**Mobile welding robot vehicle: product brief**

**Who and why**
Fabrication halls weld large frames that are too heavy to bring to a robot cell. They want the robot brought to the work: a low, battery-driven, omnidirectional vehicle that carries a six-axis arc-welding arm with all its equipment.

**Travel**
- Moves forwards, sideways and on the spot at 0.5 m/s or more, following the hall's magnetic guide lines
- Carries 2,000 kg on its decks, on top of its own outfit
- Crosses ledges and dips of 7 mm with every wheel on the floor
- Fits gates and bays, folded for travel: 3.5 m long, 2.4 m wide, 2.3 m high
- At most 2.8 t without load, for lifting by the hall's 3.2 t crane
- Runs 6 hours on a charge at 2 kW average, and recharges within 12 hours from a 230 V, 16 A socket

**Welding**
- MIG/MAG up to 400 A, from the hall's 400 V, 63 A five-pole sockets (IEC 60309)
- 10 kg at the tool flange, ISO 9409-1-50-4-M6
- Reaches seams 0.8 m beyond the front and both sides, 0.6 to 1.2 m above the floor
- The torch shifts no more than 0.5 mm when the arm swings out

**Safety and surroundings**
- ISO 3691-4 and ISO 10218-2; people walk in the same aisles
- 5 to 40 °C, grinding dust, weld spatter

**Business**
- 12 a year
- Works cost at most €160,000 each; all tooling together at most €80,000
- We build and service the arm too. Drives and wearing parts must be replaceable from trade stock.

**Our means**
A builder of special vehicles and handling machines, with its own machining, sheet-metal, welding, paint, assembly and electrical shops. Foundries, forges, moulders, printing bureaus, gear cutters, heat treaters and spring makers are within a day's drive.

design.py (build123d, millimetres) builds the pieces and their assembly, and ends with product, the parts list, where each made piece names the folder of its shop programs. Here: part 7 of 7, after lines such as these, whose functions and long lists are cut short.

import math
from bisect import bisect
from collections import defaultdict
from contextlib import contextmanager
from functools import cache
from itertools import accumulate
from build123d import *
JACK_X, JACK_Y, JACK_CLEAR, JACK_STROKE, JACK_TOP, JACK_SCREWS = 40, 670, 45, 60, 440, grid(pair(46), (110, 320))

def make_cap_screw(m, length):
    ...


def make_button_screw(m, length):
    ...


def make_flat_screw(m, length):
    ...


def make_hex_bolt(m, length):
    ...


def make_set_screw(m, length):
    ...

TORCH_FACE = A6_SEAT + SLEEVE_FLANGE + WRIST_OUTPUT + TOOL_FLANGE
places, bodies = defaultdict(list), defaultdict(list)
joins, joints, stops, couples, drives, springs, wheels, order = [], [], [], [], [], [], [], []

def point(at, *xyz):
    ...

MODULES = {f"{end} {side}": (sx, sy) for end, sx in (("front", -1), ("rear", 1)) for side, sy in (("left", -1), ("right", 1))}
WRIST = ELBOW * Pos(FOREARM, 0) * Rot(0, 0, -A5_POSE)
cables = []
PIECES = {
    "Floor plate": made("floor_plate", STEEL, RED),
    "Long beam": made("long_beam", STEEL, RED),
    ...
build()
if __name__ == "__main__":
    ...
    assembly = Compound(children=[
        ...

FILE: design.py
        *[at * make_button_screw(5, 12) for at in places["Button screw M5x12, thread lock"]],  # Button screw M5x12, thread lock
        *[at * make_button_screw(6, 10) for at in places["Button screw M6x10, thread lock"]],  # Button screw M6x10, thread lock
        *[at * make_button_screw(6, 12) for at in places["Button screw M6x12, thread lock"]],  # Button screw M6x12, thread lock
        *[at * make_button_screw(6, 20) for at in places["Button screw M6x20, thread lock"]],  # Button screw M6x20, thread lock
        *[at * make_cap_screw(3, 16) for at in places["Cap screw M3x16"]],  # Cap screw M3x16
        *[at * make_cap_screw(3, 16) for at in places["Cap screw M3x16, thread lock"]],  # Cap screw M3x16, thread lock
        *[at * make_cap_screw(3, 30) for at in places["Cap screw M3x30"]],  # Cap screw M3x30
        *[at * make_cap_screw(4, 12) for at in places["Cap screw M4x12"]],  # Cap screw M4x12
        *[at * make_cap_screw(4, 25) for at in places["Cap screw M4x25"]],  # Cap screw M4x25
        *[at * make_cap_screw(4, 30) for at in places["Cap screw M4x30"]],  # Cap screw M4x30
        *[at * make_cap_screw(5, 12) for at in places["Cap screw M5x12"]],  # Cap screw M5x12
        *[at * make_cap_screw(5, 14) for at in places["Cap screw M5x14"]],  # Cap screw M5x14
        *[at * make_cap_screw(5, 20) for at in places["Cap screw M5x20, thread lock"]],  # Cap screw M5x20, thread lock
        *[at * make_cap_screw(5, 22) for at in places["Cap screw M5x22"]],  # Cap screw M5x22
        *[at * make_cap_screw(5, 45) for at in places["Cap screw M5x45"]],  # Cap screw M5x45
        *[at * make_cap_screw(6, 16) for at in places["Cap screw M6x16"]],  # Cap screw M6x16
        *[at * make_cap_screw(6, 16) for at in places["Cap screw M6x16, thread lock"]],  # Cap screw M6x16, thread lock
        *[at * make_cap_screw(6, 20) for at in places["Cap screw M6x20"]],  # Cap screw M6x20
        *[at * make_cap_screw(6, 25) for at in places["Cap screw M6x25"]],  # Cap screw M6x25
        *[at * make_cap_screw(6, 40) for at in places["Cap screw M6x40"]],  # Cap screw M6x40
        *[at * make_cap_screw(6, 60) for at in places["Cap screw M6x60"]],  # Cap screw M6x60
        *[at * make_cap_screw(6, 65) for at in places["Cap screw M6x65"]],  # Cap screw M6x65
        *[at * make_cap_screw(8, 20) for at in places["Cap screw M8x20, thread lock"]],  # Cap screw M8x20, thread lock
        *[at * make_cap_screw(8, 25) for at in places["Cap screw M8x25"]],  # Cap screw M8x25
        *[at * make_cap_screw(8, 30) for at in places["Cap screw M8x30"]],  # Cap screw M8x30
        *[at * make_cap_screw(8, 30) for at in places["Cap screw M8x30, thread lock"]],  # Cap screw M8x30, thread lock
        *[at * make_cap_screw(8, 35) for at in places["Cap screw M8x35"]],  # Cap screw M8x35
        *[at * make_cap_screw(8, 70) for at in places["Cap screw M8x70"]],  # Cap screw M8x70
        *[at * make_cap_screw(10, 20) for at in places["Cap screw M10x20, thread lock"]],  # Cap screw M10x20, thread lock
        *[at * make_cap_screw(10, 25) for at in places["Cap screw M10x25"]],  # Cap screw M10x25
        *[at * make_cap_screw(10, 30) for at in places["Cap screw M10x30"]],  # Cap screw M10x30
        *[at * make_cap_screw(10, 30) for at in places["Cap screw M10x30, thread lock"]],  # Cap screw M10x30, thread lock
        *[at * make_cap_screw(10, 35) for at in places["Cap screw M10x35"]],  # Cap screw M10x35
        *[at * make_cap_screw(12, 40) for at in places["Cap screw M12x40"]],  # Cap screw M12x40
        *[at * make_cap_screw(12, 40) for at in places["Cap screw M12x40, thread lock"]],  # Cap screw M12x40, thread lock
        *[at * make_cap_screw(12, 45) for at in places["Cap screw M12x45"]],  # Cap screw M12x45
        *[at * make_cap_screw(12, 65) for at in places["Cap screw M12x65"]],  # Cap screw M12x65
        *[at * make_cap_screw(16, 45) for at in places["Cap screw M16x45, thread lock"]],  # Cap screw M16x45, thread lock
        *[at * make_cap_screw(16, 50) for at in places["Cap screw M16x50"]],  # Cap screw M16x50
        *[at * make_flat_screw(6, 25) for at in places["Countersunk screw M6x25"]],  # Countersunk screw M6x25
        *[at * make_flat_screw(6, 30) for at in places["Countersunk screw M6x30, thread lock"]],  # Countersunk screw M6x30, thread lock
        *[at * make_flat_screw(8, 35) for at in places["Countersunk screw M8x35, thread lock"]],  # Countersunk screw M8x35, thread lock
        *[at * make_hex_bolt(6, 40) for at in places["Hex bolt M6x40, thread lock"]],  # Hex bolt M6x40, thread lock
        *[at * make_hex_bolt(8, 60) for at in places["Hex bolt M8x60, thread lock"]],  # Hex bolt M8x60, thread lock
        *[at * make_button_screw(5, 10) for at in places["Cover screw M5x10, thread lock"]],  # Cover screw M5x10, thread lock
        *[at * make_hex_bolt(12, 130) for at in places["Hex bolt M12x130"]],  # Hex bolt M12x130
        *[at * make_hex_bolt(16, 120) for at in places["Hex bolt M16x120"]],  # Hex bolt M16x120

        *[at * make_set_screw(3, 4) for at in places["Set screw M3x4, thread lock"]],  # Set screw M3x4, thread lock
        *[at * make_set_screw(4, 6) for at in places["Set screw M4x6, thread lock"]],  # Set screw M4x6, thread lock
        *[at * make_set_screw(4, 10) for at in places["Set screw M4x10, thread lock"]],  # Set screw M4x10, thread lock
        *[at * make_set_screw(6, 8) for at in places["Set screw M6x8, thread lock"]],  # Set screw M6x8, thread lock
        *[at * make_set_screw(8, 10) for at in places["Set screw M8x10, thread lock"]],  # Set screw M8x10, thread lock
    ])

    product = {
        "name": "Mecanum-wheeled transport vehicle with a mobile welding robot arm",
        "yearly": 12,
        "pieces": PIECES,
        "bodies": dict(bodies),
        "joins": joins,
        "joints": joints,
        "stops": stops,
        "couples": couples,
        "springs": springs,
        "drives": drives,
        "tools": [{"on": "Tool flange-1", "at": point(WRIST, TORCH_FACE, 0, 0), "payload_kg": 10}],
        "carries": [{"on": ["Nose deck-1", "Middle deck-1", "Middle deck-2", "Rear deck-1"], "newtons": 19600}],
        "rolls": {"along": [-1, 0, 0], "wheels": wheels},  # it also runs sideways and turns on the spot
        "cables": cables,
        "order": order,
        "show": [
            {"move": {"roll": 500}, "seconds": 1.5},
            {"move": {f"{name} jack": JACK_CLEAR for name in MODULES}, "seconds": 0.6},
            {"move": {"A2": -80, "A3": 110, "A5": -20}, "seconds": 1.5},
            {"move": {"A1": -120, "A2": -55, "A3": 160, "A5": -10}, "seconds": 1.5},
            {"move": {"A1": -160, "A4": 40, "A5": 5, "A6": 120}, "seconds": 2, "steady": True},
            {"move": {"A1": 0, "A2": -80, "A3": 110, "A4": 0, "A5": -20, "A6": 0}, "seconds": 1.5},
            {"move": {"A2": 0, "A3": 0, "A5": 0}, "seconds": 1.2},
        ],
        "spec": {
            "size": [3180, 2160, 2050],
            "grams": 2200000,
            "volts": 48,  # for travel; arm and welding source run on 400 V mains
            "watts": 2000,
            "run_hours": 6,
        },
    }
